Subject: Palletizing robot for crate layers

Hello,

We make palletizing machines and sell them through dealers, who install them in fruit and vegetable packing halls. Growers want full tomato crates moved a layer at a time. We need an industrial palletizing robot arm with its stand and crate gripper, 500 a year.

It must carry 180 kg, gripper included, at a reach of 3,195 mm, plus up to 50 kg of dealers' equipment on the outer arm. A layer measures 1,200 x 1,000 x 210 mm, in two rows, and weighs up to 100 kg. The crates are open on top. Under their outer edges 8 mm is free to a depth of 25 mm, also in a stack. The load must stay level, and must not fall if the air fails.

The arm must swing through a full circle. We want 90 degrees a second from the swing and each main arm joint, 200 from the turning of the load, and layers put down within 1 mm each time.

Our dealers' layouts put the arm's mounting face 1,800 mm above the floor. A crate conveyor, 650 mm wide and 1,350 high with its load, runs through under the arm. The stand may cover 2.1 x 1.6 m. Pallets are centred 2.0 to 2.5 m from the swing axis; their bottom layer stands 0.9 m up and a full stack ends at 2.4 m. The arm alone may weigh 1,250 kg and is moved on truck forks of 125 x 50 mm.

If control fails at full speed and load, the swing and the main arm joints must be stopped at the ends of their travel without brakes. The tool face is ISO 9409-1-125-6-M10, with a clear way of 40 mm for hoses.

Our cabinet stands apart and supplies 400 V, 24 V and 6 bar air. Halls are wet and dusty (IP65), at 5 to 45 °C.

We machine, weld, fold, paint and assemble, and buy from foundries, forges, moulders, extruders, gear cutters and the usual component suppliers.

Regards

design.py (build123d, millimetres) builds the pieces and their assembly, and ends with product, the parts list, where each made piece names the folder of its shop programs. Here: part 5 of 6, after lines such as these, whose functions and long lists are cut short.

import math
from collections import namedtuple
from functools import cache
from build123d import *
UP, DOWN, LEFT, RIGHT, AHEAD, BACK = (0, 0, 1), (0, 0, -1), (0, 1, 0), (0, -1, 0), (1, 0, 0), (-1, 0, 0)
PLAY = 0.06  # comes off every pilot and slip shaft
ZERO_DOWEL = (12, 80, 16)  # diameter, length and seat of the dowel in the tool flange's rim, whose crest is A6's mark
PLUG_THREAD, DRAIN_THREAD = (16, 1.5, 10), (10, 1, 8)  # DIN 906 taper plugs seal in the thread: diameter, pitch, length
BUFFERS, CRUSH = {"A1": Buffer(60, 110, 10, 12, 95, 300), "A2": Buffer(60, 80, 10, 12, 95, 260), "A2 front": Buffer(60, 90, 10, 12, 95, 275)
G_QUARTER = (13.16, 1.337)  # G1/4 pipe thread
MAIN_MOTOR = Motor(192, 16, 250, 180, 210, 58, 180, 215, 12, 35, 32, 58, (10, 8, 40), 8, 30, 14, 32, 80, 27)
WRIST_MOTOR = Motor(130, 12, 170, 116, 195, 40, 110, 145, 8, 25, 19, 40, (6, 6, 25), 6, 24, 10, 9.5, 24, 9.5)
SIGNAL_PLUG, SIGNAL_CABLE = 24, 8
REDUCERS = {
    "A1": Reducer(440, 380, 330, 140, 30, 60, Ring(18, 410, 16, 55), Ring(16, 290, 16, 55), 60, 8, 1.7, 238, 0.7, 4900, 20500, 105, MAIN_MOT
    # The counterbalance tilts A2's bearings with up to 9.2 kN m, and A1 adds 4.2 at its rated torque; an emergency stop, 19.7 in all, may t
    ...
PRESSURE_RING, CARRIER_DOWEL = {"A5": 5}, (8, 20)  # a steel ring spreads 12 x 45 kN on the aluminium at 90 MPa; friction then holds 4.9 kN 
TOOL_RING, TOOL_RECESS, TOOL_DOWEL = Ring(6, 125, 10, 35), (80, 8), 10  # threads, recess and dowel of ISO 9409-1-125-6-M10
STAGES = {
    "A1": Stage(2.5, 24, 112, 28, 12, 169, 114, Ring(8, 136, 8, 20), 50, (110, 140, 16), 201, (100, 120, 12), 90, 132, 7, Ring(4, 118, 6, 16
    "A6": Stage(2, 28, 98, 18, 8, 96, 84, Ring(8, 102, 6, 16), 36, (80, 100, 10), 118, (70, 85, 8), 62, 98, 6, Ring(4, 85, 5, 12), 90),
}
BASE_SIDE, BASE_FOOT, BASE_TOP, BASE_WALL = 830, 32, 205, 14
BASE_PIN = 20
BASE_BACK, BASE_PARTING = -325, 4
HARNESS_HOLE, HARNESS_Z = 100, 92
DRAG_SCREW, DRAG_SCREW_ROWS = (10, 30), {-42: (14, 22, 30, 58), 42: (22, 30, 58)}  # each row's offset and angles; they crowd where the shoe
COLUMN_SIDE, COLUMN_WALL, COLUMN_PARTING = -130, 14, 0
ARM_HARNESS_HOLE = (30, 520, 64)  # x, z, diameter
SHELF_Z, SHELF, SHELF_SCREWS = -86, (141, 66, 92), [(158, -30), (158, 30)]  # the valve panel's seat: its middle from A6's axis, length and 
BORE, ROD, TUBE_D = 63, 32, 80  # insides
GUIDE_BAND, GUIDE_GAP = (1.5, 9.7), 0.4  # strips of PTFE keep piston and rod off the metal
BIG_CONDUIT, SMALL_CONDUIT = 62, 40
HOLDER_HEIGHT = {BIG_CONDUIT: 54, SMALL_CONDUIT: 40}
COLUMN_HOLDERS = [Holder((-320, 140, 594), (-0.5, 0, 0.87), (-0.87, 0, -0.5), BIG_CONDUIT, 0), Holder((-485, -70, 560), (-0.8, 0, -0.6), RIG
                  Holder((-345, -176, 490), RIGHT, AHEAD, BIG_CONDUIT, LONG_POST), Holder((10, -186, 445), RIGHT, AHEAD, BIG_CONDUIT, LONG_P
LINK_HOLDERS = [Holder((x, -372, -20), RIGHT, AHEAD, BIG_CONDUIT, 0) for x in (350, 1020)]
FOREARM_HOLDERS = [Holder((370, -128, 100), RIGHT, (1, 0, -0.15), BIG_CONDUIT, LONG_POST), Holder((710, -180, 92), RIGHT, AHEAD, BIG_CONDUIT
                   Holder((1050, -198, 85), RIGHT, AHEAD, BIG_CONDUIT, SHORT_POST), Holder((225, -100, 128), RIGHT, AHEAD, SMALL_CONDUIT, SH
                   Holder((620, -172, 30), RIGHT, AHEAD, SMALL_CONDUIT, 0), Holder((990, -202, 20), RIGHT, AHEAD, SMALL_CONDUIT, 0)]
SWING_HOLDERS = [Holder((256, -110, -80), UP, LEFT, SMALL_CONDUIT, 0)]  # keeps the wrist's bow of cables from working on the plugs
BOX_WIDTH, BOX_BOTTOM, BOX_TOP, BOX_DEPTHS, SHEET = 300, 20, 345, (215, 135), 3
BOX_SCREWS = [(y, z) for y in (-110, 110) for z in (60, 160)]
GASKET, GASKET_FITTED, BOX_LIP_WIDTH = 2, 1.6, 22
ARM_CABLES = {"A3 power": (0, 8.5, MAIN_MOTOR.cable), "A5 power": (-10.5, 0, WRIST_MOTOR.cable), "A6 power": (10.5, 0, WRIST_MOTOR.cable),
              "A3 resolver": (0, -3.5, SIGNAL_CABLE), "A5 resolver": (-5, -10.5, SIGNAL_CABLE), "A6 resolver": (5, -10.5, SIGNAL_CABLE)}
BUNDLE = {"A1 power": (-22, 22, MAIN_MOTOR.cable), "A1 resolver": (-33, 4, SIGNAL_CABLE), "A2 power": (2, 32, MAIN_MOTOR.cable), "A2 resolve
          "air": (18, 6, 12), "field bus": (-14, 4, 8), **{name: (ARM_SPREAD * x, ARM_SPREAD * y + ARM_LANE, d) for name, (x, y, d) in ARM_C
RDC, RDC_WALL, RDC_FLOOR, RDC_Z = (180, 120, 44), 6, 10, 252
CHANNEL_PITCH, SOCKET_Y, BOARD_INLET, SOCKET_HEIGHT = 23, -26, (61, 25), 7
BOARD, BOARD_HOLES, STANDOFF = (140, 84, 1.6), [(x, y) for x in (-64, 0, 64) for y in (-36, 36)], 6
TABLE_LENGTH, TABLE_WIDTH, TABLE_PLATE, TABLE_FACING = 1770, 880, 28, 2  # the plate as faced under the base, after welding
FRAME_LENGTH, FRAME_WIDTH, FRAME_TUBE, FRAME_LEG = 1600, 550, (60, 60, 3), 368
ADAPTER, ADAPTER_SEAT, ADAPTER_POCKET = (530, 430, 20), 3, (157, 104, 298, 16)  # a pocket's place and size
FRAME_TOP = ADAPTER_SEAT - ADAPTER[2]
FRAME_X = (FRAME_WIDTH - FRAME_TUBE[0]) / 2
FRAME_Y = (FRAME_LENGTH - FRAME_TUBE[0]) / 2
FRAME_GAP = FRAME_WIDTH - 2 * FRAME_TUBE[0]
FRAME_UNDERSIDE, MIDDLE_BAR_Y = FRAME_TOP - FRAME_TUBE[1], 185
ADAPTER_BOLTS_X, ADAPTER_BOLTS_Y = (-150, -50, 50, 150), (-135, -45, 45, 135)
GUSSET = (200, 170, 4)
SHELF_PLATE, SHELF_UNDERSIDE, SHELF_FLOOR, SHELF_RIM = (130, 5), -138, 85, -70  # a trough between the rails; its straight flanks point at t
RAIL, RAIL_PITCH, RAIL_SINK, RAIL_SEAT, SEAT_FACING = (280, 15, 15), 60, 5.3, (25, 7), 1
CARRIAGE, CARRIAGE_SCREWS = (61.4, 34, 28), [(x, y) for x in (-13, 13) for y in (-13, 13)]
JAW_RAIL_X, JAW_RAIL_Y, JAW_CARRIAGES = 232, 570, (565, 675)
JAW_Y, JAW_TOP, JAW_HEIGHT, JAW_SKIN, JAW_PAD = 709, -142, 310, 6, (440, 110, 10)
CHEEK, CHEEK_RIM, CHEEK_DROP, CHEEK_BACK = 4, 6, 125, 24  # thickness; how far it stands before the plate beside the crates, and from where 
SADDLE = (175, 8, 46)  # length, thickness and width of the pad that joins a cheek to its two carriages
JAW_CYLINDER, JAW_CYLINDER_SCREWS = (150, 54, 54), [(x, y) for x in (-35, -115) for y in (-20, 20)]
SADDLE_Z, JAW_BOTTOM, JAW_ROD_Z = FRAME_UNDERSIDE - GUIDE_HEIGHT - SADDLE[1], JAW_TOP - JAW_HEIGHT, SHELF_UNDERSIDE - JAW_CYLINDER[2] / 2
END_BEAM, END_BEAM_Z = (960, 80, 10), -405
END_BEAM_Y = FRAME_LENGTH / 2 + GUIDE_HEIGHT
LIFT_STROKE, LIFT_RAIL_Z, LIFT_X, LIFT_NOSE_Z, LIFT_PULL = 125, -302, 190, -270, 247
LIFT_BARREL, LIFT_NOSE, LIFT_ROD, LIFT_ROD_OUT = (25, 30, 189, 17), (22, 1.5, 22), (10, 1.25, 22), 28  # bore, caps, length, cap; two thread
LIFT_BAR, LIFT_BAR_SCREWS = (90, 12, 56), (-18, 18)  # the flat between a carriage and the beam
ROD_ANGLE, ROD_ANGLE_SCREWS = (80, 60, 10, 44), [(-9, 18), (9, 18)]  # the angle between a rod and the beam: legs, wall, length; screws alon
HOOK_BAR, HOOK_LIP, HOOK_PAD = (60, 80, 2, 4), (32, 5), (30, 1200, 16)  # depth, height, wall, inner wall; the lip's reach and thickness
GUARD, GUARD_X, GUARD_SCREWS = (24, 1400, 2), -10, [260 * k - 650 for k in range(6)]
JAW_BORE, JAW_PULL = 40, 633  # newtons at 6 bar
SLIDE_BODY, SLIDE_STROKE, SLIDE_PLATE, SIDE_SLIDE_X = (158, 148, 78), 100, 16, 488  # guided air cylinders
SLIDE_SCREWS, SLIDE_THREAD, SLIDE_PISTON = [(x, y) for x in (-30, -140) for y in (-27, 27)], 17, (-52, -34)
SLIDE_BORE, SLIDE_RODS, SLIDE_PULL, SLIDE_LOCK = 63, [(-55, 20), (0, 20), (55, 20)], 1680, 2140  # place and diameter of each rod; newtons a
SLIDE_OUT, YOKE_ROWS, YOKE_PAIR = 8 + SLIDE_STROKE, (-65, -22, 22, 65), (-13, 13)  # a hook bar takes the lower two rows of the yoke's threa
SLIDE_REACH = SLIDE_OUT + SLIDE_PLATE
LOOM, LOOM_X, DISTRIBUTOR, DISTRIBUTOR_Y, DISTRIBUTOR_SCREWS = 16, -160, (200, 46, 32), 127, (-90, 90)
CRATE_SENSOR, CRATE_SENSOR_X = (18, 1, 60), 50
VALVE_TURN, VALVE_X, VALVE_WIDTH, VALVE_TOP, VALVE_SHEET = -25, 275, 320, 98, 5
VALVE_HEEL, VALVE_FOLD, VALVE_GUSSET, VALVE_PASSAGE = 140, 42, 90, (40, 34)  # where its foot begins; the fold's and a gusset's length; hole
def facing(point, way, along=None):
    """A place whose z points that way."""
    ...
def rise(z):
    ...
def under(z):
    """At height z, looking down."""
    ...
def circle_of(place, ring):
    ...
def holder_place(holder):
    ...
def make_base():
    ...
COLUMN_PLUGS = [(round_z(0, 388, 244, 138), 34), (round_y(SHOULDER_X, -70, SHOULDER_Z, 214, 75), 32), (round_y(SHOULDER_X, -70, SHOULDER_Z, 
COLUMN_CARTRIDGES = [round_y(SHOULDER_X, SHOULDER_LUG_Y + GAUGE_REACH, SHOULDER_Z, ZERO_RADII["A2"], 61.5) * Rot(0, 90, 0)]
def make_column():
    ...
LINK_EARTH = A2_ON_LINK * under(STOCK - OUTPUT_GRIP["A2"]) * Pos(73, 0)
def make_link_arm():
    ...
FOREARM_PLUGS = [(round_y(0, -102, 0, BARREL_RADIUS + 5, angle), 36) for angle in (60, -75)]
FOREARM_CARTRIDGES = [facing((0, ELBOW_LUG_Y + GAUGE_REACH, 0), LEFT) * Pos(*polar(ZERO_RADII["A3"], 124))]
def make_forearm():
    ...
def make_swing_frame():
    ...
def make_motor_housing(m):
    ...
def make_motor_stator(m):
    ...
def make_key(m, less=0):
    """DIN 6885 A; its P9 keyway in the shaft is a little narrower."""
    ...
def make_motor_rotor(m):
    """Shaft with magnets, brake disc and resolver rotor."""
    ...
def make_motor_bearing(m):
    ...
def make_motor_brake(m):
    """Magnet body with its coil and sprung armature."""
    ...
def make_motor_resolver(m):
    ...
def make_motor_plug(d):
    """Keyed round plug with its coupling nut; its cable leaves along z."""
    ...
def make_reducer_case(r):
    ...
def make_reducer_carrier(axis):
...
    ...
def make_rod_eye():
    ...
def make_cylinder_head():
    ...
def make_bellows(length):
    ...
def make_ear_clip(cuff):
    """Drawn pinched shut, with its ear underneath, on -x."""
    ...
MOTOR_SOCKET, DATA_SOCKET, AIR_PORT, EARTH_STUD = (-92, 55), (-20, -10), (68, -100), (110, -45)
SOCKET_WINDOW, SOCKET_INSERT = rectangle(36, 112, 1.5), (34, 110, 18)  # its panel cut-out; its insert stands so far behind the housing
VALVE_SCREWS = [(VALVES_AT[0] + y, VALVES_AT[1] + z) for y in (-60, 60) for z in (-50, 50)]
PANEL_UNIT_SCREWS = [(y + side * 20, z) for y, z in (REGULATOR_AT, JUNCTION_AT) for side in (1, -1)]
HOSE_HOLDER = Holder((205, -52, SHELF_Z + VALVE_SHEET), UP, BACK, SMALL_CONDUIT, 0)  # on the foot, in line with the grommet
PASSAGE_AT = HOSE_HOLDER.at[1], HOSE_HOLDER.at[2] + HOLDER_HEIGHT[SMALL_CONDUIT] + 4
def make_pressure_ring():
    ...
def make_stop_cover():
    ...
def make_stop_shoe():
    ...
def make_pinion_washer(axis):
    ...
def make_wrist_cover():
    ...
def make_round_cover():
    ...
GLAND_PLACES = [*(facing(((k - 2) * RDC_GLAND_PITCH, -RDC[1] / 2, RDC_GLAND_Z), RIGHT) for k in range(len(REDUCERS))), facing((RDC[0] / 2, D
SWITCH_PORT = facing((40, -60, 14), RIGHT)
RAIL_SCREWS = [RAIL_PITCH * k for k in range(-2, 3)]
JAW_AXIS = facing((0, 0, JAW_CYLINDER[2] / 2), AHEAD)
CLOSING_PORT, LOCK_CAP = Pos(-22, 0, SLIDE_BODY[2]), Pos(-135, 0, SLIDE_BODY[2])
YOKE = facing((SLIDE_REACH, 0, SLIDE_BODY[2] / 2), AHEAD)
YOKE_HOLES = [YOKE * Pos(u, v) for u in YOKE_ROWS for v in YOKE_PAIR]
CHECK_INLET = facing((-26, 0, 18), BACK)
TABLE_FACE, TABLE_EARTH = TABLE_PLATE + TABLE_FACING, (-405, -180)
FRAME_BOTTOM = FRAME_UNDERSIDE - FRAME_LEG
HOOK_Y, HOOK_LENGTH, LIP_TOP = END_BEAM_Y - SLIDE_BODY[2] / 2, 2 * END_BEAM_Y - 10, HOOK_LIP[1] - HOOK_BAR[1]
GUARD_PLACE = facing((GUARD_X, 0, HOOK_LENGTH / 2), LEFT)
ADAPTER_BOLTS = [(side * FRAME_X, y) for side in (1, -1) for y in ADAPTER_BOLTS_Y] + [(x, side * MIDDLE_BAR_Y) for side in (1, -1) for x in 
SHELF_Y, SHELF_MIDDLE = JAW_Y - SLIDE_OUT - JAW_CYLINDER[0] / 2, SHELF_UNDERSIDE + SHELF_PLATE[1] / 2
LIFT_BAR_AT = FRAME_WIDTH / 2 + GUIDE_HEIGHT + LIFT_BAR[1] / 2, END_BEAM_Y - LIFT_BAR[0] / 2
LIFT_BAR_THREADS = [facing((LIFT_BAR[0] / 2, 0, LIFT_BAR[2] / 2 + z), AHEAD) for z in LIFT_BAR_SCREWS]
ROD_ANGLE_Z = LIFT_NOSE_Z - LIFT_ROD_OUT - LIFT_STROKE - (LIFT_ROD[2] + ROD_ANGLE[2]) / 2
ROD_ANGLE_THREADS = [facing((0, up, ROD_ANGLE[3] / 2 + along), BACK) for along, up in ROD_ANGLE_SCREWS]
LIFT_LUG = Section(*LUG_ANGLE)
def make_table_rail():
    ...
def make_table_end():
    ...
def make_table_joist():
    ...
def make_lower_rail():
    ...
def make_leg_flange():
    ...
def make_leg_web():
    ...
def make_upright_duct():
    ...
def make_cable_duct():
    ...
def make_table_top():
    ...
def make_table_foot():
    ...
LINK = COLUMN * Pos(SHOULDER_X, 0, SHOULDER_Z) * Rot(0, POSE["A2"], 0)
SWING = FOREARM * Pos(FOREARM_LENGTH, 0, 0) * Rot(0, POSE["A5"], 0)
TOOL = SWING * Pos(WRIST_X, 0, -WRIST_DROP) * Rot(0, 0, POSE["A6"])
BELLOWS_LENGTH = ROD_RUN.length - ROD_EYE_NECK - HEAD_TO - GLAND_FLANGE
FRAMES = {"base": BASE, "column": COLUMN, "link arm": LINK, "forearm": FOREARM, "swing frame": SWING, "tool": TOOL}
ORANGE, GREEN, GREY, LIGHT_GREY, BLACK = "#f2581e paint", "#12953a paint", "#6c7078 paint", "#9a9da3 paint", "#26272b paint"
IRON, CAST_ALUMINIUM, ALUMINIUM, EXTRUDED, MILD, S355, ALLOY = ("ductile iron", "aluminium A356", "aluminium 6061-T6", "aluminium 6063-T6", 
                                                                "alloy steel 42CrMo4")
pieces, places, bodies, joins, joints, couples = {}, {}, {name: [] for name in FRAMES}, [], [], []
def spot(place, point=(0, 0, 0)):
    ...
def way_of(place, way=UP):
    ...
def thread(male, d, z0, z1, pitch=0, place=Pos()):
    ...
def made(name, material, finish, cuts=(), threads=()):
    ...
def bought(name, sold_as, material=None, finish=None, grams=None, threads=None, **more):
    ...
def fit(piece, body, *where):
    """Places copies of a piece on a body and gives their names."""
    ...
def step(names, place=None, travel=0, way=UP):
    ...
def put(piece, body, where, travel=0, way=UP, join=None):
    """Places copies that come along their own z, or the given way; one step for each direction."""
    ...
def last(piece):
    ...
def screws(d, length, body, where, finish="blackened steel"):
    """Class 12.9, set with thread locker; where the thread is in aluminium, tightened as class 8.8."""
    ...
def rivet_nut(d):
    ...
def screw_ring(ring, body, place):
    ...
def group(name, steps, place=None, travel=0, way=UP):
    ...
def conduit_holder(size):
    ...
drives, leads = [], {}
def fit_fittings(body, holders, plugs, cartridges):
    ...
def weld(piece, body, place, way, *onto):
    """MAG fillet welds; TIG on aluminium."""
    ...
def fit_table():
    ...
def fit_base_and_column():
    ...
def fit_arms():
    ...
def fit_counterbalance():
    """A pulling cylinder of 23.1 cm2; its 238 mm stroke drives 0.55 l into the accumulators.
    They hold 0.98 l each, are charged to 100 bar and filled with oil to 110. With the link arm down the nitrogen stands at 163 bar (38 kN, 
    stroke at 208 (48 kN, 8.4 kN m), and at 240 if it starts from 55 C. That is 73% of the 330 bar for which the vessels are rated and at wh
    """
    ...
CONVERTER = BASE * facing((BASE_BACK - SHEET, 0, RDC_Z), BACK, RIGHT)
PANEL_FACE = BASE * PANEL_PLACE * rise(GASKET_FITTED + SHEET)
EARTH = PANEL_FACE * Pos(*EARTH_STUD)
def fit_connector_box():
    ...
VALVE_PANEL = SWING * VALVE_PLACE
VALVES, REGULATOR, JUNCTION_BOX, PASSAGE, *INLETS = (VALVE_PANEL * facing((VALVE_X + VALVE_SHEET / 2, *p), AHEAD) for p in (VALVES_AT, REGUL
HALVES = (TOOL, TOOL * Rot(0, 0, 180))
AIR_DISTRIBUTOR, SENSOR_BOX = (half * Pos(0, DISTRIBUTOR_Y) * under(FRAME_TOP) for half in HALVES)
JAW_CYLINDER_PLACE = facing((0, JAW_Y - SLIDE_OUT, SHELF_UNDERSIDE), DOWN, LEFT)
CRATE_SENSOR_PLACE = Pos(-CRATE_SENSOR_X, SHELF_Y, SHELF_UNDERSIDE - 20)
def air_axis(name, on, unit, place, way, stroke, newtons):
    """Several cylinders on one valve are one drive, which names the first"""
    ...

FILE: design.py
def fit_frame():
    """Aluminium tube keeps the gripper to 80 kg; loaded, at 1.5 g, its rails see 25 MPa."""
    z = FRAME_TOP - FRAME_TUBE[1] / 2
    rail, crossbar, post = (made(f"Frame {name}", ALUMINIUM, GREEN) for name in ("rail", "crossbar", "post"))
    rails, middle = [f"{rail}-1", f"{rail}-2"], made("Middle crossbar", ALUMINIUM, GREEN)
    first, second = (half * facing((-FRAME_X, FRAME_LENGTH / 2, z), RIGHT) for half in HALVES)
    steps, nuts = put(rail, "tool", first), []
    for end in (-1, 1):
        steps += weld(crossbar, "tool", TOOL * facing((-FRAME_GAP / 2, end * FRAME_Y, z), AHEAD), UP, *rails)
        steps += weld(middle, "tool", TOOL * facing((-FRAME_GAP / 2, end * MIDDLE_BAR_Y, z), AHEAD), UP, *rails)
        nuts += put(rivet_nut(5), "tool", TOOL * Pos(LOOM_X + LOOM, end * FRAME_Y) * under(FRAME_UNDERSIDE), 20, UP, (last(crossbar), "crimp"))
        nuts += put(rivet_nut(8), "tool", [TOOL * Pos(x, end * MIDDLE_BAR_Y, FRAME_TOP) for x in ADAPTER_BOLTS_X], 25, UP, (last(middle), "crimp"))
        nuts += put(rivet_nut(8), "tool", [TOOL * Pos(end * FRAME_X, y, FRAME_TOP) for y in ADAPTER_BOLTS_Y], 25, UP, (rails[end > 0], "crimp"))
    steps += put(rail, "tool", second, 100, BACK)
    for k, half in enumerate(HALVES):
        for side, onto in zip((-1, 1), rails[::1 - 2 * k]):
            steps += weld(post, "tool", half * Pos(side * FRAME_X, FRAME_Y, FRAME_BOTTOM), DOWN, onto)
            corner = facing((side * (FRAME_X + 18) - GUSSET[2] / 2, FRAME_Y - FRAME_TUBE[0] / 2, FRAME_UNDERSIDE), AHEAD, RIGHT)
            steps += weld(made("Gusset", ALUMINIUM, GREEN), "tool", half * corner, (1, 1, 0), onto, last(post))
            steps += weld(made("Rail cap", ALUMINIUM, GREEN), "tool", half * facing((side * FRAME_X, FRAME_LENGTH / 2, z), LEFT), UP, onto)
            for place, tube in zip(guide_places(side), (onto, last(post))):
                steps += weld(made("Guide seat", ALUMINIUM, GREEN), "tool", half * place, UP, tube)
            heel = facing((side * FRAME_GAP / 2, FRAME_Y - side * LIFT_LUG.length / 2, LIFT_NOSE_Z - LIFT_LUG.wall), (0, side, 0), (-side, 0, 0))
            steps += weld(made("Lift lug", ALUMINIUM, GREEN), "tool", half * heel, AHEAD, last(post))
        steps += weld(made("Cylinder shelf", "aluminium 5052-H32", GREEN), "tool", half * Pos(0, SHELF_Y), DOWN, *rails)
    return steps + nuts


def guide_places(side):
    """The seats of a jaw's rail, under the frame, and of a lift rail, on a post's outer side."""
    return facing((side * JAW_RAIL_X, JAW_RAIL_Y, FRAME_UNDERSIDE), DOWN, LEFT), facing((side * FRAME_WIDTH / 2, FRAME_Y, LIFT_RAIL_Z), (side, 0, 0), DOWN)


def fit_guide(seat, body, stations):
    """A rail is screwed on and takes its carriages from one end; gives the steps and the carriages' threads."""
    sold_as, at = f"profile rail and carriage {RAIL[1]}, standard, {RAIL[0]} long, 11.4 kN", seat * rise(RAIL_SEAT[1])
    steps = put(bought("Guide rail", sold_as, "bearing steel 100Cr6", "ground steel", 406), "tool", at, 30) + screws(4, 16, "tool", [at * Pos(x, 0, RAIL[2] - RAIL_SINK) for x in RAIL_SCREWS])
    carriage = bought("Guide carriage", sold_as, "bearing steel 100Cr6", "ground steel", 180, [thread(False, 4, CARRIAGE[2], CARRIAGE[2] - 5, place=Pos(*p)) for p in CARRIAGE_SCREWS])
    for x in sorted(stations, reverse=True):
        steps += put(carriage, body, at * Pos(x, 0), x + RAIL[0] / 2 + 40, BACK)
    return steps, [at * Pos(x, 0, CARRIAGE[2]) * Pos(*p) for x in stations for p in CARRIAGE_SCREWS]

def fit_jaw(half, jaw):
    steps, threads, at = [], [], half * JAW_CYLINDER_PLACE
    for side in (-1, 1):
        guide, holes = fit_guide(half * guide_places(side)[0], jaw, [y - JAW_RAIL_Y for y in JAW_CARRIAGES])
        steps, threads = steps + guide, threads + holes
    d, pitch, length = CRATE_SENSOR
    eye, nut = half * CRATE_SENSOR_PLACE, bought("Sensor nut", "hex lock nut M18x1, 24 across flats, 4 high", "brass C360", "nickel", 8, [thread(False, d, 0, 4, pitch)])
    sensor = put(bought("Crate sensor", "diffuse photoelectric sensor M18, 24 V 0.7 W, range 600", "brass C360", "nickel", 60, [thread(True, d, 0, length, pitch)]), "tool", eye)
    sensor += put(nut, "tool", eye * rise(20 + SHELF_PLATE[1]), 50)
    steps += group(f"sensor at the {jaw}", sensor, eye, 90) + put(nut, "tool", eye * under(20), 25)
    sold_as = f"free-mount air cylinder {JAW_BORE} x {SLIDE_STROKE}, {JAW_PULL} N pull at 6 bar, with two end switches"
    unit = fit(bought("Jaw cylinder", sold_as, ALUMINIUM, "anodised aluminium", 720, [thread(False, 6, 0, 12, place=Pos(*p)) for p in JAW_CYLINDER_SCREWS]), "tool", at)
    unit += fit(bought("Jaw cylinder rod", sold_as, "steel C45", "chrome", 260, [thread(False, 8, SLIDE_OUT, SLIDE_OUT - 16, place=JAW_AXIS)]), jaw, at)
    air_axis(jaw, "tool", unit, at * JAW_AXIS, DOWN, SLIDE_STROKE, JAW_PULL)
    steps += [step(unit, at, 70), *screws(6, 16, "tool", [at * Pos(*p) * under(-SHELF_PLATE[1]) for p in JAW_CYLINDER_SCREWS])]
    face = half * facing((0, JAW_Y, JAW_BOTTOM), RIGHT)
    skin, saddle, cheek = (made(f"Jaw {name}", ALUMINIUM, GREEN) for name in ("plate", "saddle", "cheek"))
    plate = put(skin, jaw, face * rise(-JAW_SKIN))
    for side in (-1, 1):
        plate += weld(cheek, jaw, half * facing((side * JAW_RAIL_X - CHEEK / 2, JAW_Y, SADDLE_Z), AHEAD), (0, 0, side), last(skin))
        plate += weld(saddle, jaw, half * Pos(side * JAW_RAIL_X, JAW_Y, SADDLE_Z), UP, last(cheek))
    plate += put(foam_pad("Jaw pad", JAW_PAD), jaw, face * Pos(0, JAW_PAD[1] / 2), 20, UP, (last(skin), "glue"))
    return steps + group(jaw, plate, half, 150, DOWN) + screws(4, 12, jaw, [place * rise(SADDLE[1]) for place in threads]) + screws(8, 20, jaw, [at * JAW_AXIS * rise(SLIDE_OUT + JAW_SKIN)])


def foam_pad(name, size):
    return bought(name, "self-adhesive EPDM foam strip {} x {} x {}".format(*size), "foam", "#5a4636 plastic", round(math.prod(size) * 0.00015))


def fit_end_beam(half, hooks):
    """A beam with two guided cylinders goes onto the lift's carriages, and hangs on the rods of two cylinders that stand inside the posts. Hooks: the threads of their yokes."""
    steps, threads, hangers = [], [], []
    at = half * facing((0, END_BEAM_Y, END_BEAM_Z), LEFT)
    beam = put(made("End beam", ALUMINIUM, "aluminium"), "lift", at)
    sold_as = f"guided air cylinder {SLIDE_BORE} x {SLIDE_STROKE}, {SLIDE_PULL} N pull at 6 bar, with an end lock for {SLIDE_LOCK} N and two end switches"
    holes = [*(thread(False, 8, 0, SLIDE_THREAD, place=Pos(*p)) for p in SLIDE_SCREWS), thread(False, G_QUARTER[0], 0, -12, G_QUARTER[1], CLOSING_PORT)]
    fixed = bought("Slide body", sold_as, ALUMINIUM, "anodised aluminium", 3800, holes)
    moving = bought("Slide rods", sold_as, "steel C45", "chrome", 2500, [thread(False, 8, 0, -SLIDE_PLATE, place=place) for place in YOKE_HOLES])
    check = bought("Check valve", "pilot-operated check valve G1/4, 10 bar, push-in 6", "brass C360", "nickel", 45, [thread(True, G_QUARTER[0], 0, -10, G_QUARTER[1])])
    sold_as = f"round air cylinder {LIFT_BARREL[0]} x {LIFT_STROKE}, magnetic piston, 295 N at 6 bar, with two end switches"
    barrel = bought("Lift cylinder", sold_as, ALUMINIUM, "#0d6a2b paint", 215, [thread(True, LIFT_NOSE[0], 0, LIFT_NOSE[2], LIFT_NOSE[1])])
    out = LIFT_ROD_OUT + LIFT_STROKE
    piston = bought("Lift cylinder rod", sold_as, "stainless steel 304", "chrome", 150, [thread(True, LIFT_ROD[0], out, out + LIFT_ROD[2], LIFT_ROD[1])])
    nose_nut = bought("Nose nut", "hex lock nut M22x1.5, 32 across flats, 10 high", MILD, "zinc steel", 38, [thread(False, LIFT_NOSE[0], 0, 10, LIFT_NOSE[1])])
    rod_nut = bought("Rod nut", "ISO4035 M10x1.25")
    for side, hook in zip((1, -1), hooks):
        guide, holes = fit_guide(half * guide_places(side)[1], "lift", [LIFT_RAIL_Z - END_BEAM_Z])
        bracket = half * facing((side * LIFT_BAR_AT[0], LIFT_BAR_AT[1], END_BEAM_Z - LIFT_BAR[2] / 2), UP, LEFT)
        steps += guide + put(made("Lift bracket", ALUMINIUM, "aluminium"), "lift", bracket, 30, (0, -side, 0)) + screws(4, 16, "lift", [place * rise(LIFT_BAR[1]) for place in holes])
        threads += [bracket * place for place in LIFT_BAR_THREADS]
        axis = half * Pos(side * LIFT_X, FRAME_Y)
        nose, angle = axis * under(LIFT_NOSE_Z), half * facing((side * LIFT_X + ROD_ANGLE[3] / 2, END_BEAM_Y, ROD_ANGLE_Z), BACK, RIGHT)
        unit = fit(barrel, "tool", nose) + fit(piston, "lift", nose)
        air_axis("lift", "tool", unit, nose, DOWN, LIFT_STROKE, 4 * LIFT_PULL)
        steps += [step(unit, axis, 60, (-side, 0, 0)), *put(nose_nut, "tool", nose * rise(LIFT_LUG.wall), 180), *put(rod_nut, "lift", axis * rise(ROD_ANGLE_Z + ROD_ANGLE[2]), 30, DOWN)]
        hangers += put(made("Rod bracket", EXTRUDED, "aluminium"), "lift", angle, 80, RIGHT) + screws(5, 20, "lift", [angle * place * rise(END_BEAM[2]) for place in ROD_ANGLE_THREADS])
        hangers += put(rod_nut, "lift", axis * under(ROD_ANGLE_Z), 15)
        slide = half * facing((side * SIDE_SLIDE_X, END_BEAM_Y, END_BEAM_Z), RIGHT, (side, 0, 0))
        unit = fit(fixed, "lift", slide) + fit(moving, hook, slide)
        air_axis(hook, "lift", unit, slide * rise(SLIDE_BODY[2] / 2), BACK, SLIDE_STROKE, 2 * SLIDE_PULL)
        beam += [step(unit, slide, 15), *screws(8, 25, "lift", [slide * Pos(*p) * under(-END_BEAM[2]) for p in SLIDE_SCREWS])]
        beam += put(check, "lift", slide * CLOSING_PORT, 15)
        hooks[hook] += [slide * YOKE * Pos(side * u, v) for u in YOKE_ROWS[:2] for v in YOKE_PAIR]
    return steps + group(f"end beam {len(places['End beam'])}", beam, at, 120) + screws(6, 25, "lift", [place * rise(END_BEAM[2]) for place in threads]) + hangers


def loom_clips(end):
    """Where the loom leaves the frame, and where it meets the end beam."""
    return {"tool": TOOL * facing((LOOM_X + LOOM, end * FRAME_Y, FRAME_UNDERSIDE), DOWN, RIGHT),
            "lift": TOOL * facing((LOOM_X, end * (END_BEAM_Y + END_BEAM[2]), END_BEAM_Z), (0, end, 0), (-end, 0, 0))}


def fit_gripper():
    """The hooks go down beside a layer of crates, 1,200 x 1,000 x 210 and 100 kg at most, whose underside is then 35 below the posts.

    Jaws and hooks close to the ends of their strokes, 1 and 4 into their foam, and so centre it. The jaws' pads cover it from 28 above its underside.
    The two rows hang on the lips as an arch, which bears on the hooks' pads 33 above the underside: with 1,040 N at 1.5 g, and 1,580 N with A1's full swing.
    The hooks pull with 2,800 N at 5 bar. A check valve in each closing port keeps that air if a hose splits, and the end locks hold 4,280 N without it.
    Loaded, the lift lies on its lower end stops."""
    steps, hooks = fit_frame(), {"front hook": [], "rear hook": []}
    for half, jaw, turn in zip(HALVES, ("left jaw", "right jaw"), (1, -1)):
        steps += fit_jaw(half, jaw) + fit_end_beam(half, dict(list(hooks.items())[::turn]))
        for body, place in loom_clips(turn).items():
            steps += put(bought("Loom clip", "rubber-lined steel cable clamp 16, for a screw M5", MILD, "zinc steel", 9), body, place, 20) + screws(5, 12, body, [place * rise(1.5)])
    for half, (hook, yoke) in zip(HALVES, hooks.items()):
        at = half * facing((SIDE_SLIDE_X + SLIDE_REACH, -HOOK_LENGTH / 2, END_BEAM_Z), LEFT, BACK)
        bar, fixings = put(made("Hook bar", EXTRUDED, "aluminium"), hook, at), [at * GUARD_PLACE * Pos(0, y) for y in GUARD_SCREWS]
        bar += put(foam_pad("Hook pad", HOOK_PAD), hook, at * facing((0, LIP_TOP + 3 + HOOK_PAD[0] / 2, HOOK_LENGTH / 2), AHEAD), 40, UP, (last("Hook bar"), "glue"))
        bar += put(rivet_nut(5), hook, fixings, 20, UP, (last("Hook bar"), "crimp")) + put(made("Guard strip", "aluminium 5052-H32", "aluminium"), hook, at * GUARD_PLACE, 20)
        bar += screws(5, 12, hook, [place * rise(GUARD[2]) for place in fixings])
        steps += group(hook, bar, at, 80, BACK) + put("Screw M8x16", hook, [place * rise(HOOK_BAR[3]) for place in yoke], 90)
    steps += put(made("Adapter plate", ALUMINIUM, "aluminium"), "tool", TOOL * rise(FRAME_TOP), 60) + screws(8, 35, "tool", [TOOL * Pos(*p, ADAPTER_SEAT) for p in ADAPTER_BOLTS])
    grommet = bought("Hose grommet", "rubber grommet for a 63 mm hole, 63 x 46, 17 mm wall", "rubber EPDM", "black rubber", 45)
    steps += put(grommet, "tool", TOOL, 40, UP, ("Adapter plate-1", "snap"))
    for name, sold_as, place in (("Air distributor", "push-in distributor block, six air circuits", AIR_DISTRIBUTOR), ("Sensor box", "field-bus input box, 24 inputs on M8 plugs, 24 V 2 W, IP67", SENSOR_BOX)):
        steps += put(bought(name, sold_as, "PBT-GF30", "dark grey plastic", 300), "tool", place, 80) + screws(6, 45, "tool", [place * Pos(x, 0, DISTRIBUTOR[2]) for x in DISTRIBUTOR_SCREWS])
    dowel = put(bought("Tool dowel", f"ISO2338 {TOOL_DOWEL}x24"), "tool", TOOL * under(12) * Pos(TOOL_RING.circle / 2, 0), 30, UP, ("Tool flange-1", "press"))  # drawn without its m6 oversize
    steps = dowel + group("gripper", steps, TOOL, 100, DOWN)
    return steps + put(bought("Washer M10", "ISO7089 M10"), "tool", circle_of(TOOL * under(FRAME_TOP), TOOL_RING), 20) + screw_ring(TOOL_RING, "tool", TOOL * under(FRAME_TOP - 2))


def fit_valve_panel():
    panel = put(made("Valve bracket", "aluminium 5052-H32", "aluminium"), "swing frame", VALVE_PANEL)
    for side in (1, -1):
        corner = facing((VALVE_X - VALVE_SHEET / 2, side * (VALVE_WIDTH / 2 - 8) - VALVE_SHEET / 2, SHELF_Z + VALVE_SHEET), LEFT, BACK)
        panel += weld(made("Panel gusset", "aluminium 5052-H32", "aluminium"), "swing frame", VALVE_PANEL * corner, (0, 0, side), "Valve bracket-1")
    grommet = bought("Panel grommet", "rubber grommet for a {0} mm hole, {0} x {1}, {2} mm wall".format(*VALVE_PASSAGE, VALVE_SHEET), "rubber EPDM", "black rubber", 7)
    panel += put(grommet, "swing frame", PASSAGE, 30, UP, ("Valve bracket-1", "snap"))
    gland = bought("Inlet gland", "brass cable gland M20, long thread", "brass C360", "nickel", 38, [thread(True, 20, 0, -12, 1.5)])
    panel += put(gland, "swing frame", INLETS, 20) + put("Lock nut", "swing frame", [place * under(-VALVE_SHEET) for place in INLETS], 15)
    holes = [*(thread(False, 6, 0, 16, place=Pos(x, y)) for x in (-60, 60) for y in (-50, 50)), thread(False, G_QUARTER[0], 0, -12, G_QUARTER[1], SWITCH_PORT)]
    panel += put(bought("Valve terminal", "valve terminal, four 5/2 double-solenoid valves with load-holding checks, 24 V 4 W, field bus", ALUMINIUM, "dark grey plastic", 1400, holes), "swing frame", VALVES, 110)
    switch = bought("Pressure switch", "air pressure switch G1/4, 24 V, set to 5 bar", "brass C360", "nickel", 80, [thread(True, G_QUARTER[0], 0, -10, G_QUARTER[1])])
    panel += put(switch, "swing frame", VALVES * SWITCH_PORT, 15)
    holes = [thread(False, 6, 0, 16, place=Pos(x, 0)) for x in (-20, 20)]
    panel += put(bought("Filter regulator", "air filter regulator G1/4 with gauge, 10 bar", "aluminium A380", BLACK, 450, holes), "swing frame", REGULATOR, 110)
    panel += put(bought("Junction box", "round junction box 64, IP66, with plugs for 24 V and field bus", "PC", "light grey plastic", 90, holes), "swing frame", JUNCTION_BOX, 110)
    panel += screws(6, 16, "swing frame", [VALVE_PANEL * facing((VALVE_X - VALVE_SHEET / 2, *p), BACK) for p in VALVE_SCREWS + PANEL_UNIT_SCREWS])
    holder = VALVE_PANEL * holder_place(HOSE_HOLDER)
    panel += put(conduit_holder(SMALL_CONDUIT), "swing frame", holder, 25) + put(bought("Nut M12", "ISO4032 M12"), "swing frame", holder * under(-VALVE_SHEET), 20)
    return group("valve panel", panel, SWING, 60) + screws(8, 20, "swing frame", [VALVE_PANEL * Pos(*p, SHELF_Z + VALVE_SHEET) for p in SHELF_SCREWS])


order = fit_table() + fit_base_and_column() + fit_arms() + fit_counterbalance() + fit_connector_box()
order += fit_fittings("column", COLUMN_HOLDERS, COLUMN_PLUGS, COLUMN_CARTRIDGES) + fit_fittings("link arm", LINK_HOLDERS, [], [])
order += fit_fittings("forearm", FOREARM_HOLDERS, FOREARM_PLUGS, FOREARM_CARTRIDGES) + fit_gripper() + fit_valve_panel()


# ================================================================ harness, conduits and hoses
def via(body, *points):
    """Points (x, y, z, way) in a link's frame; the lift shares the tool's."""
    frame = FRAMES.get(body, TOOL)
    return [[body, spot(frame, point[:3]), way_of(frame, point[3])] for point in points]


def at_end(body, place, point=(0, 0, 0), way=UP):
    return [[body, spot(place, point), way_of(place, way)]]


def held(body, holder, aside=(0, 0), past=0):
    return at_end(body, FRAMES[body] * holder_place(holder), (past, aside[0], holder.post + HOLDER_HEIGHT[holder.size] + aside[1]), AHEAD)


def threaded(body, *holders):
    return [point for holder in holders for past in (-20, 20) for point in held(body, holder, past=past)]


def through_a1(name, top=442):
    """From the connector box through its membrane and the base, and up the sleeve."""
    x, y, _ = BUNDLE[name]
    return via("base", (BASE_BACK + BASE_WALL / 2, y, HARNESS_Z - x, AHEAD), (-105, y, HARNESS_Z - x, AHEAD), (x, y, 200, UP)) + via("column", (x, y, top, UP))


def cable(d, *runs, finish="black rubber"):
    return {"d": d, "finish": finish, "through": [point for run in runs for point in run]}


def from_panel(port, y=0):
    return at_end("base", PANEL_FACE * Pos(*port), (0, y, GASKET_FITTED - SOCKET_INSERT[2] if port is MOTOR_SOCKET else -8), DOWN)


def from_gland(k, way=UP):
    return [point for z in (-RDC_WALL - 2, 22) for point in at_end("base", CONVERTER * GLAND_PLACES[k], (0, 0, z), way)]


def through_gland(place):
    return [point for z in (-16, 28) for point in at_end("swing frame", place, (0, 0, z))]


def by_panel(*points):
    """Points (x from the valve panel, y, z, way)."""
    return [end for x, y, z, way in points for end in at_end("swing frame", VALVE_PANEL, (VALVE_X + x, y, z), way)]


def to_socket(x, y):
    return at_end("base", CONVERTER, (x, y, RDC_FLOOR + STANDOFF + BOARD[2] + SOCKET_HEIGHT), DOWN)


GREY_CABLE, AIR_HOSE, EARTH_LEAD = "grey rubber", "red plastic", "yellow plastic"
ARM_EXIT = ARM_HARNESS_HOLE[0], COLUMN_SIDE, ARM_HARNESS_HOLE[1]
cables = [
    # Base: data line to the converter
    cable(8, from_panel(DATA_SOCKET), via("base", (-420, -90, 160, (0.6, -1, 0)), (-362, -138, 198, UP)), from_gland(-1, DOWN)[::-1]),
    # Earth leads: motor socket to stud, stud to base, small conduit to link arm, stud to table
    cable(5, from_panel(MOTOR_SOCKET, -50), at_end("base", EARTH, (-100, 25, -80), AHEAD), at_end("base", EARTH, (0, 0, -SHEET - 8)), finish=EARTH_LEAD),
    cable(5, at_end("base", EARTH, (0, 0, -SHEET - 8), DOWN), via("base", (BASE_BACK - SHEET - 8, *BOX_SCREWS[0], AHEAD)), finish=EARTH_LEAD),
    cable(4, via("link arm", (110, -285, -10, (-0.6, 0.8, 0))), at_end("link arm", LINK * LINK_EARTH, (0, 0, 6), DOWN), finish=EARTH_LEAD),
    cable(5, at_end("base", EARTH, (0, 0, 22)), via("base", (-560, -175, 90, (0.3, -0.5, -1)), (*TABLE_EARTH, TABLE_FACING + 6, DOWN)), finish=EARTH_LEAD),
    # Inside the converter's box: from the glands to the board's sockets; a resolver's cores lie flat
    cable(3.5, from_gland(-1, DOWN)[:1], at_end("base", CONVERTER, (BOARD_INLET[0], 0, RDC[2] - 6), LEFT), to_socket(*BOARD_INLET)),
    *(cable(2, from_gland(k, DOWN)[:1], to_socket((k - 2) * CHANNEL_PITCH, SOCKET_Y), finish=GREY_CABLE) for k in range(len(REDUCERS))),
    # A1 and A2 motors: power with brake, and resolver with winding sensor
    cable(MAIN_MOTOR.cable, from_panel(MOTOR_SOCKET, 40), through_a1("A1 power"), via("column", (-110, 104, 535, BACK), (-215, 104, 535, BACK), (-280, 35, 540, (0, -1, 0.2))), leads["A1"][:1]),
    cable(SIGNAL_CABLE, from_gland(0), through_a1("A1 resolver"), via("column", (-110, 102, 556, BACK), (-225, 100, 556, BACK)), leads["A1"][1:], finish=GREY_CABLE),
    cable(MAIN_MOTOR.cable, from_panel(MOTOR_SOCKET, 20), through_a1("A2 power"), via("column", (105, 80, 630, AHEAD), (180, 80, 632, AHEAD)), leads["A2"][:1]),
    cable(SIGNAL_CABLE, from_gland(1), through_a1("A2 resolver"), via("column", (105, 92, 650, AHEAD), (185, 92, 650, AHEAD)), leads["A2"][1:], finish=GREY_CABLE),
    # The power and resolver cables of A3, A5 and A6 run unbroken, each by its own hole and the resolvers' also by their own glands, into the small conduit
    *(cable(d, from_panel(MOTOR_SOCKET, -16 * k) if k < 3 else from_gland(k - 1), through_a1(name), via("column", (ARM_EXIT[0] + x, ARM_EXIT[1], ARM_EXIT[2] + z, RIGHT)),
            finish="black rubber" if k < 3 else GREY_CABLE) for k, (name, (x, z, d)) in enumerate(ARM_CABLES.items())),
    # Small conduit: under the shoulder, through the hollow link arm and over to the forearm
    cable(SMALL_CONDUIT, via("column", (*ARM_EXIT, RIGHT), (140, -305, 450, (0.85, -0.5, -0.2)), (275, -375, 520, (0.5, -0.2, 0.85))),
          via("link arm", (90, -310, -10, (0.9, 0.4, -0.1)), (300, -266, -25, AHEAD), (1000, -266, -25, AHEAD), (1170, -320, -30, (0.9, -0.45, 0.1)), (1270, -410, -5, (0.65, -0.7, 0.1))),
          via("forearm", (15, -450, 110, (0.25, 0.4, 0.9)), (80, -280, 170, (0.2, 0.9, -0.45))), threaded("forearm", FOREARM_HOLDERS[3])),
    cable(30, held("forearm", FOREARM_HOLDERS[3], past=20), via("forearm", (400, -195, 52, (1, -0.1, -0.3))), held("forearm", FOREARM_HOLDERS[4]), held("forearm", FOREARM_HOLDERS[5], past=20)),
    # A3 motor: over the forearm's back
    *(cable(d, held("forearm", FOREARM_HOLDERS[3], (y, 0), 20), via("forearm", (300 + k, -120, 184, LEFT), (262 + k, 35, 184, (-0.4, 1, -0.1)), (150 + k, 140, 50, (-0.5, 0.6, -0.7))), [lead], finish=finish)
      for d, k, y, lead, finish in zip((MAIN_MOTOR.cable, SIGNAL_CABLE), (14, 0), (8, -8), leads["A3"], ("black rubber", GREY_CABLE))),
    # Wrist motors: a free bow across A5's axis to the swing frame's holder, then past the forearm's nose where the forearm never comes
    *(cable(d, held("forearm", FOREARM_HOLDERS[5], (z, k), 20),
            via("swing frame", (0, -300 - k, z, (1, 0, -0.45))), held("swing frame", SWING_HOLDERS[0], (-k, z), -20), held("swing frame", SWING_HOLDERS[0], (-k, z), 20),
            via("swing frame", (186 + k, 56, z - 12, (-0.3, 1, 0.15)), *more), [lead], finish=finish)
      for d, k, z, more, lead, finish in (
          (WRIST_MOTOR.cable, -6, -6, [(142, 158, -16, (-1, 0.9, 0))], leads["A5"][0], "black rubber"),
          (SIGNAL_CABLE, -6, 6, [(142, 158, 8, (-1, 0.9, 0.2))], leads["A5"][1], GREY_CABLE),
          (WRIST_MOTOR.cable, 6, 6, [(205, 196, -14, (1, 0.6, 0))], leads["A6"][0], "black rubber"),
          (SIGNAL_CABLE, 6, -6, [(215, 208, -28, (1, 0.5, 0))], leads["A6"][1], GREY_CABLE))),
    # Air and field bus for the gripper, to the large conduit
    cable(12, from_panel(AIR_PORT), through_a1("air"), via("column", (16, 2, 600, UP)), finish="blue plastic"),
    cable(8, from_panel(DATA_SOCKET), through_a1("field bus"), via("column", (-4, 2, 600, UP))),
    # Large conduit: round the column's tail, along the link arm and along the forearm.
    # It slides in its holders, and is corrugated: on the column and at the elbow it bends to two diameters, which is ten of its hose.
    cable(BIG_CONDUIT, via("column", (8, 0, 600, UP), (-115, 85, 815, (-0.9, 0.45, 0))), threaded("column", *COLUMN_HOLDERS), threaded("link arm", *LINK_HOLDERS),
          via("forearm", (-20, -560, 40, (0.75, -0.4, 0.7)), (165, -545, 130, (0.7, 0.65, 0.05))), threaded("forearm", *FOREARM_HOLDERS[:3]), held("forearm", FOREARM_HOLDERS[2], past=50)),
    # Hose and bus lead are gripped in the valve panel's glands
    cable(12, held("forearm", FOREARM_HOLDERS[2], (0, -10), 50), via("swing frame", (10, -350, -30, (0.6, -0.4, -0.7)), (230, -310, -85, (1, 0.5, 0.1))), by_panel((-110, -175, 20, (1, 0.7, 1))),
          through_gland(INLETS[0]), by_panel((68, -180, 44, (0, -1, -0.7)), (42, -198, -12, (-0.4, 0.3, -1))), at_end("swing frame", REGULATOR, (-28, 0, 28), AHEAD), finish=AIR_HOSE),
    cable(8, held("forearm", FOREARM_HOLDERS[2], (0, 10), 50), via("swing frame", (14, -364, -18, (0.6, -0.4, -0.7)), (226, -300, -68, (1, 0.6, 0.1))), by_panel((-110, -145, 24, (1, 0.7, 1))),
          through_gland(INLETS[1]), by_panel((72, -80, 56, LEFT)), at_end("swing frame", JUNCTION_BOX, (0, 6, 40), DOWN)),
    cable(6, at_end("swing frame", JUNCTION_BOX, (26, 15, 18), (1, 0.6, 0)), at_end("swing frame", VALVES, (-50, 82, 16), AHEAD), at_end("swing frame", VALVES, (-26, 60, 16), RIGHT)),
    cable(10, at_end("swing frame", REGULATOR, (28, 20, 30), (1, 0.4, 0)), at_end("swing frame", VALVES, (-70, -6, 16), AHEAD), finish=AIR_HOSE),
    cable(4, at_end("swing frame", VALVES * SWITCH_PORT, (0, 0, 45)), at_end("swing frame", VALVES, (5, -135, 14), BACK), at_end("swing frame", VALVES, (-30, -60, 14), LEFT)),
]
# Three twin hoses of 6, each drawn as one, and the sensor box's lead twist freely over 500 from the panel's holder through the hollow wrist to their plugs
for number, (u, v) in enumerate(((-1, 1), (0, 1), (1, 1), (0, -1))):
    box, lane, (y, z) = AIR_DISTRIBUTOR if v > 0 else SENSOR_BOX, 11 * u, (PASSAGE_AT[0] - 9 * u, PASSAGE_AT[1] + 5 * v - 2)
    cables.append(cable(8, at_end("swing frame", VALVES, (26 * number - 39, -18, 72)), by_panel((115 + 10 * number, 9 * number - 8, -22, RIGHT)),
                        by_panel(*((x, y, z, BACK) for x in (40, HOSE_HOLDER.at[0] - VALVE_X - 20)), (-205, y + 36, z + 34, (-1, 0.25, 0))),
                        via("tool", (lane, v * 10, 150, DOWN), (lane, v * 10, -50, DOWN), (2 * lane, v * 66, -112, (0, v, 0))),
                        at_end("tool", box, (28 * u + 14, 11, DISTRIBUTOR[2] + 6), DOWN), finish=AIR_HOSE if v > 0 else "black rubber"))
# To each end of the gripper: hoses and end switches' leads of the jaw, the crate sensor's lead, and a loom that feeds the two lift cylinders, loops to the end beam and divides for its two
for half, end in zip(HALVES, (1, -1)):
    out = (0, end, 0)
    on_frame, on_beam = ((TOOL.inverse() * clip * CLIP_EYE).position for clip in loom_clips(end).values())
    root = via("tool", (LOOM_X, end * 330, -92, out))
    over_shelf = via("tool", *((LOOM_X, end * (SHELF_Y + edge * SHELF_PLATE[0] / 2), -76, out) for edge in (-1, 1)))
    for box, side, finish in ((AIR_DISTRIBUTOR, 1, AIR_HOSE), (SENSOR_BOX, -1, "black rubber")):
        cables.append(cable(8, at_end("tool", box, (-side * (56 + 14 * end), -11, DISTRIBUTOR[2] + 6)), via("tool", (-110 - 9 * side, end * 120 + side * 90, -118, (-0.4, end, 0))), root, finish=finish))
    cables += [cable(LOOM, root, over_shelf, via("tool", (LOOM_X, end * 700, on_frame.Z, out), (*on_frame, out), (LOOM_X - 90, on_beam.Y, -100, BACK), (-400, on_beam.Y + end * 14, -180, DOWN)),
                     via("lift", (LOOM_X - 150, on_beam.Y + end * 10, on_beam.Z + 4, (1, 0, -0.15)), (LOOM_X - 30, on_beam.Y, on_beam.Z, AHEAD), (LOOM_X + 20, on_beam.Y, on_beam.Z, AHEAD))),
               cable(8, via("tool", (LOOM_X, end * 330, -100, (0.8, 0, -0.6))), at_end("tool", half * JAW_CYLINDER_PLACE * JAW_AXIS, (0, 0, -JAW_CYLINDER[0]))),
               cable(4, via("tool", (LOOM_X, end * 330, -84, (0.4, end * 0.4, 1)), (-end * CRATE_SENSOR_X, end * 485, -50, out)), at_end("tool", half * CRATE_SENSOR_PLACE, (0, 0, CRATE_SENSOR[2] + 12), DOWN))]
    for side in (1, -1):
        fork, over = (LOOM_X + 20, on_beam.Y, on_beam.Z, AHEAD), [(LOOM_X + 55, on_beam.Y + end * 14, on_beam.Z + 26, UP)] * (side < 0)
        slide = TOOL * facing((side * SIDE_SLIDE_X, end * END_BEAM_Y, END_BEAM_Z), (0, -end, 0), (side, 0, 0))
        inward, level, x = (0, -end, 0), END_BEAM_Z + SLIDE_BODY[1] / 2 + 17, SIDE_SLIDE_X - 85
        cap = (side * LIFT_X, end * (FRAME_Y - LIFT_BARREL[1] / 2), LIFT_NOSE_Z + LIFT_BARREL[2] - 9, out)
        behind_crossbar = [(along, end * 715, -58, AHEAD) for along in (-90, 140)] * (side > 0)
        cables += [cable(6, via("tool", (LOOM_X + side * 8, end * 640, on_frame.Z, out), *behind_crossbar, cap)),
                   cable(6, via("lift", fork, *over, (side * (x - 60), end * 890, level - 12, (side, 0, 0)), (side * x, end * (HOOK_Y - 20), level, inward)),
                         at_end("lift", slide * CLOSING_PORT * CHECK_INLET, way=DOWN))]

if __name__ == "__main__":
    assembly = Compound(children=[
        *[place * make_table_end() for place in places["Table end"]],  # Table end
        *[place * make_table_rail() for place in places["Table rail"]],  # Table rail
        *[place * make_table_joist() for place in places["Table joist"]],  # Table joist
        *[place * make_lower_rail() for place in places["Lower rail"]],  # Lower rail
        *[place * make_leg_web() for place in places["Leg web"]],  # Leg web

        *[place * make_leg_flange() for place in places["Leg flange"]],  # Leg flange
        *[place * make_table_foot() for place in places["Table foot"]],  # Table foot
        places["Upright duct"][0] * make_upright_duct(),  # Upright duct-1
        places["Table top"][0] * make_table_top(),  # Table top-1
        places["Cable duct"][0] * make_cable_duct(),  # Cable duct-1
        places["Locating pin"][0] * make_dowel(BASE_PIN, 50),  # Locating pin-1
        places["Relieved pin"][0] * make_relieved_pin(BASE_PIN, 50),  # Relieved pin-1
        places["Base"][0] * make_base(),  # Base-1
        places["Stop shoe"][0] * make_stop_shoe(),  # Stop shoe-1
        places["Stop cover"][0] * make_stop_cover(),  # Stop cover-1
        *[place * make_sunk_screw(*DRAG_SCREW) for place in places["Countersunk screw"]],  # Countersunk screw
        *[place * make_buffer(BUFFERS["A1"]) for place in places["A1 buffer"]],  # A1 buffer
        *[place * make_screw(8, 25) for place in places["Screw M8x25"]],  # Screw M8x25
        places["Column"][0] * make_column(),  # Column-1
        places["A1 reducer case"][0] * make_reducer_case(REDUCERS["A1"]),  # A1 reducer case-1
        places["A1 reducer carrier"][0] * make_reducer_carrier("A1"),  # A1 reducer carrier-1
        *[place * make_main_bearing(REDUCERS["A1"]) for place in places["A1 main bearing"]],  # A1 main bearing
        places["A1 output seal"][0] * make_output_seal(REDUCERS["A1"]),  # A1 output seal-1
        places["A1 input gear"][0] * make_input_gear("A1"),  # A1 input gear-1
        *[place * make_crankshaft(REDUCERS["A1"]) for place in places["A1 crankshaft"]],  # A1 crankshaft
        *[place * make_cycloid_disc(REDUCERS["A1"]) for place in places["A1 cycloid disc"]],  # A1 cycloid disc
        places["O-ring 375x3"][0] * make_o_ring(375, 3),  # O-ring 375x3-1
        places["A1 centre gear"][0] * make_centre_gear("A1"),  # A1 centre gear-1
        *[place * make_screw(8, 20) for place in places["Screw M8x20"]],  # Screw M8x20
        places["A1 gear bearing outer ring"][0] * make_bearing_ring(STAGES["A1"].bearing, True),  # A1 gear bearing outer ring-1
        places["A1 gear bearing inner ring"][0] * make_bearing_ring(STAGES["A1"].bearing, False),  # A1 gear bearing inner ring-1
        places["A1 sleeve seal"][0] * make_lip_seal(*STAGES["A1"].seal),  # A1 sleeve seal-1
        *[place * make_screw(16, 55) for place in places["Screw M16x55"]],  # Screw M16x55
        places["O-ring 99x2"][0] * make_o_ring(99, 2),  # O-ring 99x2-1
        places["A1 cable sleeve"][0] * make_sleeve("A1"),  # A1 cable sleeve-1
        *[place * make_screw(6, 16) for place in places["Screw M6x16"]],  # Screw M6x16
        *[place * make_washer(25, 44, 4) for place in places["Washer M24"]],  # Washer M24
        *[place * make_bolt(24, 60) for place in places["Bolt M24x60"]],  # Bolt M24x60
        places["A2 front buffer"][0] * make_buffer(BUFFERS["A2 front"]),  # A2 front buffer-1
        places["A2 buffer"][0] * make_buffer(BUFFERS["A2"]),  # A2 buffer-1
        places["Conduit grommet"][0] * make_grommet(ARM_HARNESS_HOLE[2], SMALL_CONDUIT, COLUMN_WALL),  # Conduit grommet-1
        places["A2 reducer case"][0] * make_reducer_case(REDUCERS["A2"]),  # A2 reducer case-1
        places["A2 reducer carrier"][0] * make_reducer_carrier("A2"),  # A2 reducer carrier-1
        *[place * make_main_bearing(REDUCERS["A2"]) for place in places["A2 main bearing"]],  # A2 main bearing
        places["A2 output seal"][0] * make_output_seal(REDUCERS["A2"]),  # A2 output seal-1
        places["A2 input gear"][0] * make_input_gear("A2"),  # A2 input gear-1
        *[place * make_crankshaft(REDUCERS["A2"]) for place in places["A2 crankshaft"]],  # A2 crankshaft
        *[place * make_cycloid_disc(REDUCERS["A2"]) for place in places["A2 cycloid disc"]],  # A2 cycloid disc
        places["O-ring 340x3"][0] * make_o_ring(340, 3),  # O-ring 340x3-1
        *[place * make_screw(12, 50) for place in places["Screw M12x50"]],  # Screw M12x50
        *[place * make_motor_stator(MAIN_MOTOR) for place in places["Main motor stator"]],  # Main motor stator
        *[place * make_motor_rotor(MAIN_MOTOR) for place in places["Main motor rotor"]],  # Main motor rotor
        *[place * make_motor_housing(MAIN_MOTOR) for place in places["Main motor housing"]],  # Main motor housing
        *[place * make_motor_brake(MAIN_MOTOR) for place in places["Main motor brake"]],  # Main motor brake
        *[place * make_motor_resolver(MAIN_MOTOR) for place in places["Main motor resolver"]],  # Main motor resolver
        *[place * make_motor_bearing(MAIN_MOTOR) for place in places["Main motor bearing"]],  # Main motor bearing
        *[place * make_o_ring(177, 2) for place in places["O-ring 177x2"]],  # O-ring 177x2
        *[place * make_key(MAIN_MOTOR) for place in places["Main motor key"]],  # Main motor key
        places["A1 pinion"][0] * make_pinion("A1"),  # A1 pinion-1
        places["A1 pinion washer"][0] * make_pinion_washer("A1"),  # A1 pinion washer-1
        *[place * make_motor_plug(MAIN_MOTOR.plug) for place in places["Main power plug"]],  # Main power plug
        *[place * make_motor_plug(SIGNAL_PLUG) for place in places["Resolver plug"]],  # Resolver plug
        *[place * make_screw(12, 35) for place in places["Screw M12x35"]],  # Screw M12x35
        places["Screw M8x55"][0] * make_screw(8, 55),  # Screw M8x55-1
        places["Link arm"][0] * make_link_arm(),  # Link arm-1
        *[place * make_screw(6, 10) for place in places["Screw M6x10"]],  # Screw M6x10
        *[place * make_buffer(BUFFERS["A3"]) for place in places["A3 buffer"]],  # A3 buffer
        places["Forearm"][0] * make_forearm(),  # Forearm-1
        places["A3 reducer case"][0] * make_reducer_case(REDUCERS["A3"]),  # A3 reducer case-1
        places["A3 reducer carrier"][0] * make_reducer_carrier("A3"),  # A3 reducer carrier-1
        *[place * make_main_bearing(REDUCERS["A3"]) for place in places["A3 main bearing"]],  # A3 main bearing
        places["A3 output seal"][0] * make_output_seal(REDUCERS["A3"]),  # A3 output seal-1
        places["A3 input gear"][0] * make_input_gear("A3"),  # A3 input gear-1
        *[place * make_crankshaft(REDUCERS["A3"]) for place in places["A3 crankshaft"]],  # A3 crankshaft
        *[place * make_cycloid_disc(REDUCERS["A3"]) for place in places["A3 cycloid disc"]],  # A3 cycloid disc
        places["O-ring 257x3"][0] * make_o_ring(257, 3),  # O-ring 257x3-1
        *[place * make_screw(12, 55) for place in places["Screw M12x55"]],  # Screw M12x55
        places["Screw M8x110"][0] * make_screw(8, 110),  # Screw M8x110-1
        places["Swing frame"][0] * make_swing_frame(),  # Swing frame-1
        *[place * make_taper_plug(*PLUG_THREAD) for place in places["Oil plug"]],  # Oil plug
        *[place * make_taper_plug(*DRAIN_THREAD) for place in places["Oil drain plug"]],  # Oil drain plug
        *[place * make_cartridge() for place in places["Zeroing cartridge"]],  # Zeroing cartridge
        *[place * make_gauge_spring() for place in places["Gauge spring"]],  # Gauge spring
        *[place * make_gauge_pin() for place in places["Gauge pin"]],  # Gauge pin
        *[place * make_e_clip() for place in places["Gauge clip"]],  # Gauge clip
        places["A5 reducer case"][0] * make_reducer_case(REDUCERS["A5"]),  # A5 reducer case-1
        places["A5 reducer carrier"][0] * make_reducer_carrier("A5"),  # A5 reducer carrier-1
        *[place * make_main_bearing(REDUCERS["A5"]) for place in places["A5 main bearing"]],  # A5 main bearing
        places["A5 output seal"][0] * make_output_seal(REDUCERS["A5"]),  # A5 output seal-1
        places["A5 input gear"][0] * make_input_gear("A5"),  # A5 input gear-1
        *[place * make_crankshaft(REDUCERS["A5"]) for place in places["A5 crankshaft"]],  # A5 crankshaft
        *[place * make_cycloid_disc(REDUCERS["A5"]) for place in places["A5 cycloid disc"]],  # A5 cycloid disc
        places["O-ring 175x3"][0] * make_o_ring(175, 3),  # O-ring 175x3-1
        *[place * make_screw(8, 40) for place in places["Screw M8x40"]],  # Screw M8x40
        *[place * make_screw(6, 45) for place in places["Screw M6x45"]],  # Screw M6x45
        *[place * make_screw(8, 35) for place in places["Screw M8x35"]],  # Screw M8x35
        places["A6 reducer case"][0] * make_reducer_case(REDUCERS["A6"]),  # A6 reducer case-1
        places["A6 reducer carrier"][0] * make_reducer_carrier("A6"),  # A6 reducer carrier-1
        *[place * make_main_bearing(REDUCERS["A6"]) for place in places["A6 main bearing"]],  # A6 main bearing
        places["A6 output seal"][0] * make_output_seal(REDUCERS["A6"]),  # A6 output seal-1
        places["A6 input gear"][0] * make_input_gear("A6"),  # A6 input gear-1
        *[place * make_crankshaft(REDUCERS["A6"]) for place in places["A6 crankshaft"]],  # A6 crankshaft
        *[place * make_cycloid_disc(REDUCERS["A6"]) for place in places["A6 cycloid disc"]],  # A6 cycloid disc
        places["O-ring 207x3"][0] * make_o_ring(207, 3),  # O-ring 207x3-1
        places["A6 centre gear"][0] * make_centre_gear("A6"),  # A6 centre gear-1
        places["A6 gear bearing outer ring"][0] * make_bearing_ring(STAGES["A6"].bearing, True),  # A6 gear bearing outer ring-1
        places["A6 gear bearing inner ring"][0] * make_bearing_ring(STAGES["A6"].bearing, False),  # A6 gear bearing inner ring-1
        places["A6 sleeve seal"][0] * make_lip_seal(*STAGES["A6"].seal),  # A6 sleeve seal-1
        places["O-ring 69x2"][0] * make_o_ring(69, 2),  # O-ring 69x2-1
        places["A6 cable sleeve"][0] * make_sleeve("A6"),  # A6 cable sleeve-1
        *[place * make_screw(5, 12) for place in places["Screw M5x12"]],  # Screw M5x12
        *[place * make_motor_stator(WRIST_MOTOR) for place in places["Wrist motor stator"]],  # Wrist motor stator
        *[place * make_motor_rotor(WRIST_MOTOR) for place in places["Wrist motor rotor"]],  # Wrist motor rotor
        *[place * make_motor_housing(WRIST_MOTOR) for place in places["Wrist motor housing"]],  # Wrist motor housing
        *[place * make_motor_brake(WRIST_MOTOR) for place in places["Wrist motor brake"]],  # Wrist motor brake
        *[place * make_motor_resolver(WRIST_MOTOR) for place in places["Wrist motor resolver"]],  # Wrist motor resolver
        *[place * make_motor_bearing(WRIST_MOTOR) for place in places["Wrist motor bearing"]],  # Wrist motor bearing
        *[place * make_o_ring(107, 2) for place in places["O-ring 107x2"]],  # O-ring 107x2
        *[place * make_key(WRIST_MOTOR) for place in places["Wrist motor key"]],  # Wrist motor key
        *[place * make_motor_plug(WRIST_MOTOR.plug) for place in places["Wrist power plug"]],  # Wrist power plug
        places["A6 pinion"][0] * make_pinion("A6"),  # A6 pinion-1
        places["A6 pinion washer"][0] * make_pinion_washer("A6"),  # A6 pinion washer-1
        places["Tool flange"][0] * make_tool_flange(),  # Tool flange-1
        places["Zeroing dowel"][0] * make_dowel(*ZERO_DOWEL[:2]),  # Zeroing dowel-1
        places["Carrier dowel"][0] * make_dowel(*CARRIER_DOWEL),  # Carrier dowel-1
        places["Pressure ring"][0] * make_pressure_ring(),  # Pressure ring-1
        *[place * make_screw(10, 45) for place in places["Screw M10x45"]],  # Screw M10x45
        places["Wrist cover"][0] * make_wrist_cover(),  # Wrist cover-1
        *[place * make_round_cover() for place in places["Round cover"]],  # Round cover
        places["Cylinder eye"][0] * make_cylinder_eye(),  # Cylinder eye-1
        places["Cylinder tube"][0] * make_cylinder_tube(),  # Cylinder tube-1
        places["Cylinder head"][0] * make_cylinder_head(),  # Cylinder head-1
        places["Piston rod"][0] * make_piston_rod(),  # Piston rod-1
        places["Piston"][0] * make_piston(),  # Piston-1
        places["O-ring 31x2"][0] * make_o_ring(31, 2),  # O-ring 31x2-1
        places["Piston seal"][0] * make_u_cup(BORE - 8, BORE, 6.3),  # Piston seal-1
        *[place * make_washer(BORE - 2 * GUIDE_BAND[0], BORE - PLAY, GUIDE_BAND[1] - 0.2) for place in places["Piston guide band"]],  # Piston guide band
        places["Gland"][0] * make_gland(),  # Gland-1
        places["O-ring 61x3"][0] * make_o_ring(61, 3),  # O-ring 61x3-1
        places["Rod seal"][0] * make_u_cup(ROD - PLAY, ROD + 8, 5.8),  # Rod seal-1
        places["Rod guide band"][0] * make_washer(ROD, ROD + 2 * GUIDE_BAND[0], GUIDE_BAND[1] - 0.2),  # Rod guide band-1
        places["Rod bellows"][0] * make_bellows(BELLOWS_LENGTH),  # Rod bellows-1
        places["Gland clip"][0] * make_ear_clip("Gland"),  # Gland clip-1
        places["Rod clip"][0] * make_ear_clip("Rod"),  # Rod clip-1
        places["Rod eye"][0] * make_rod_eye(),  # Rod eye-1
        places["Set screw"][0] * make_set_screw(6, 12),  # Set screw-1
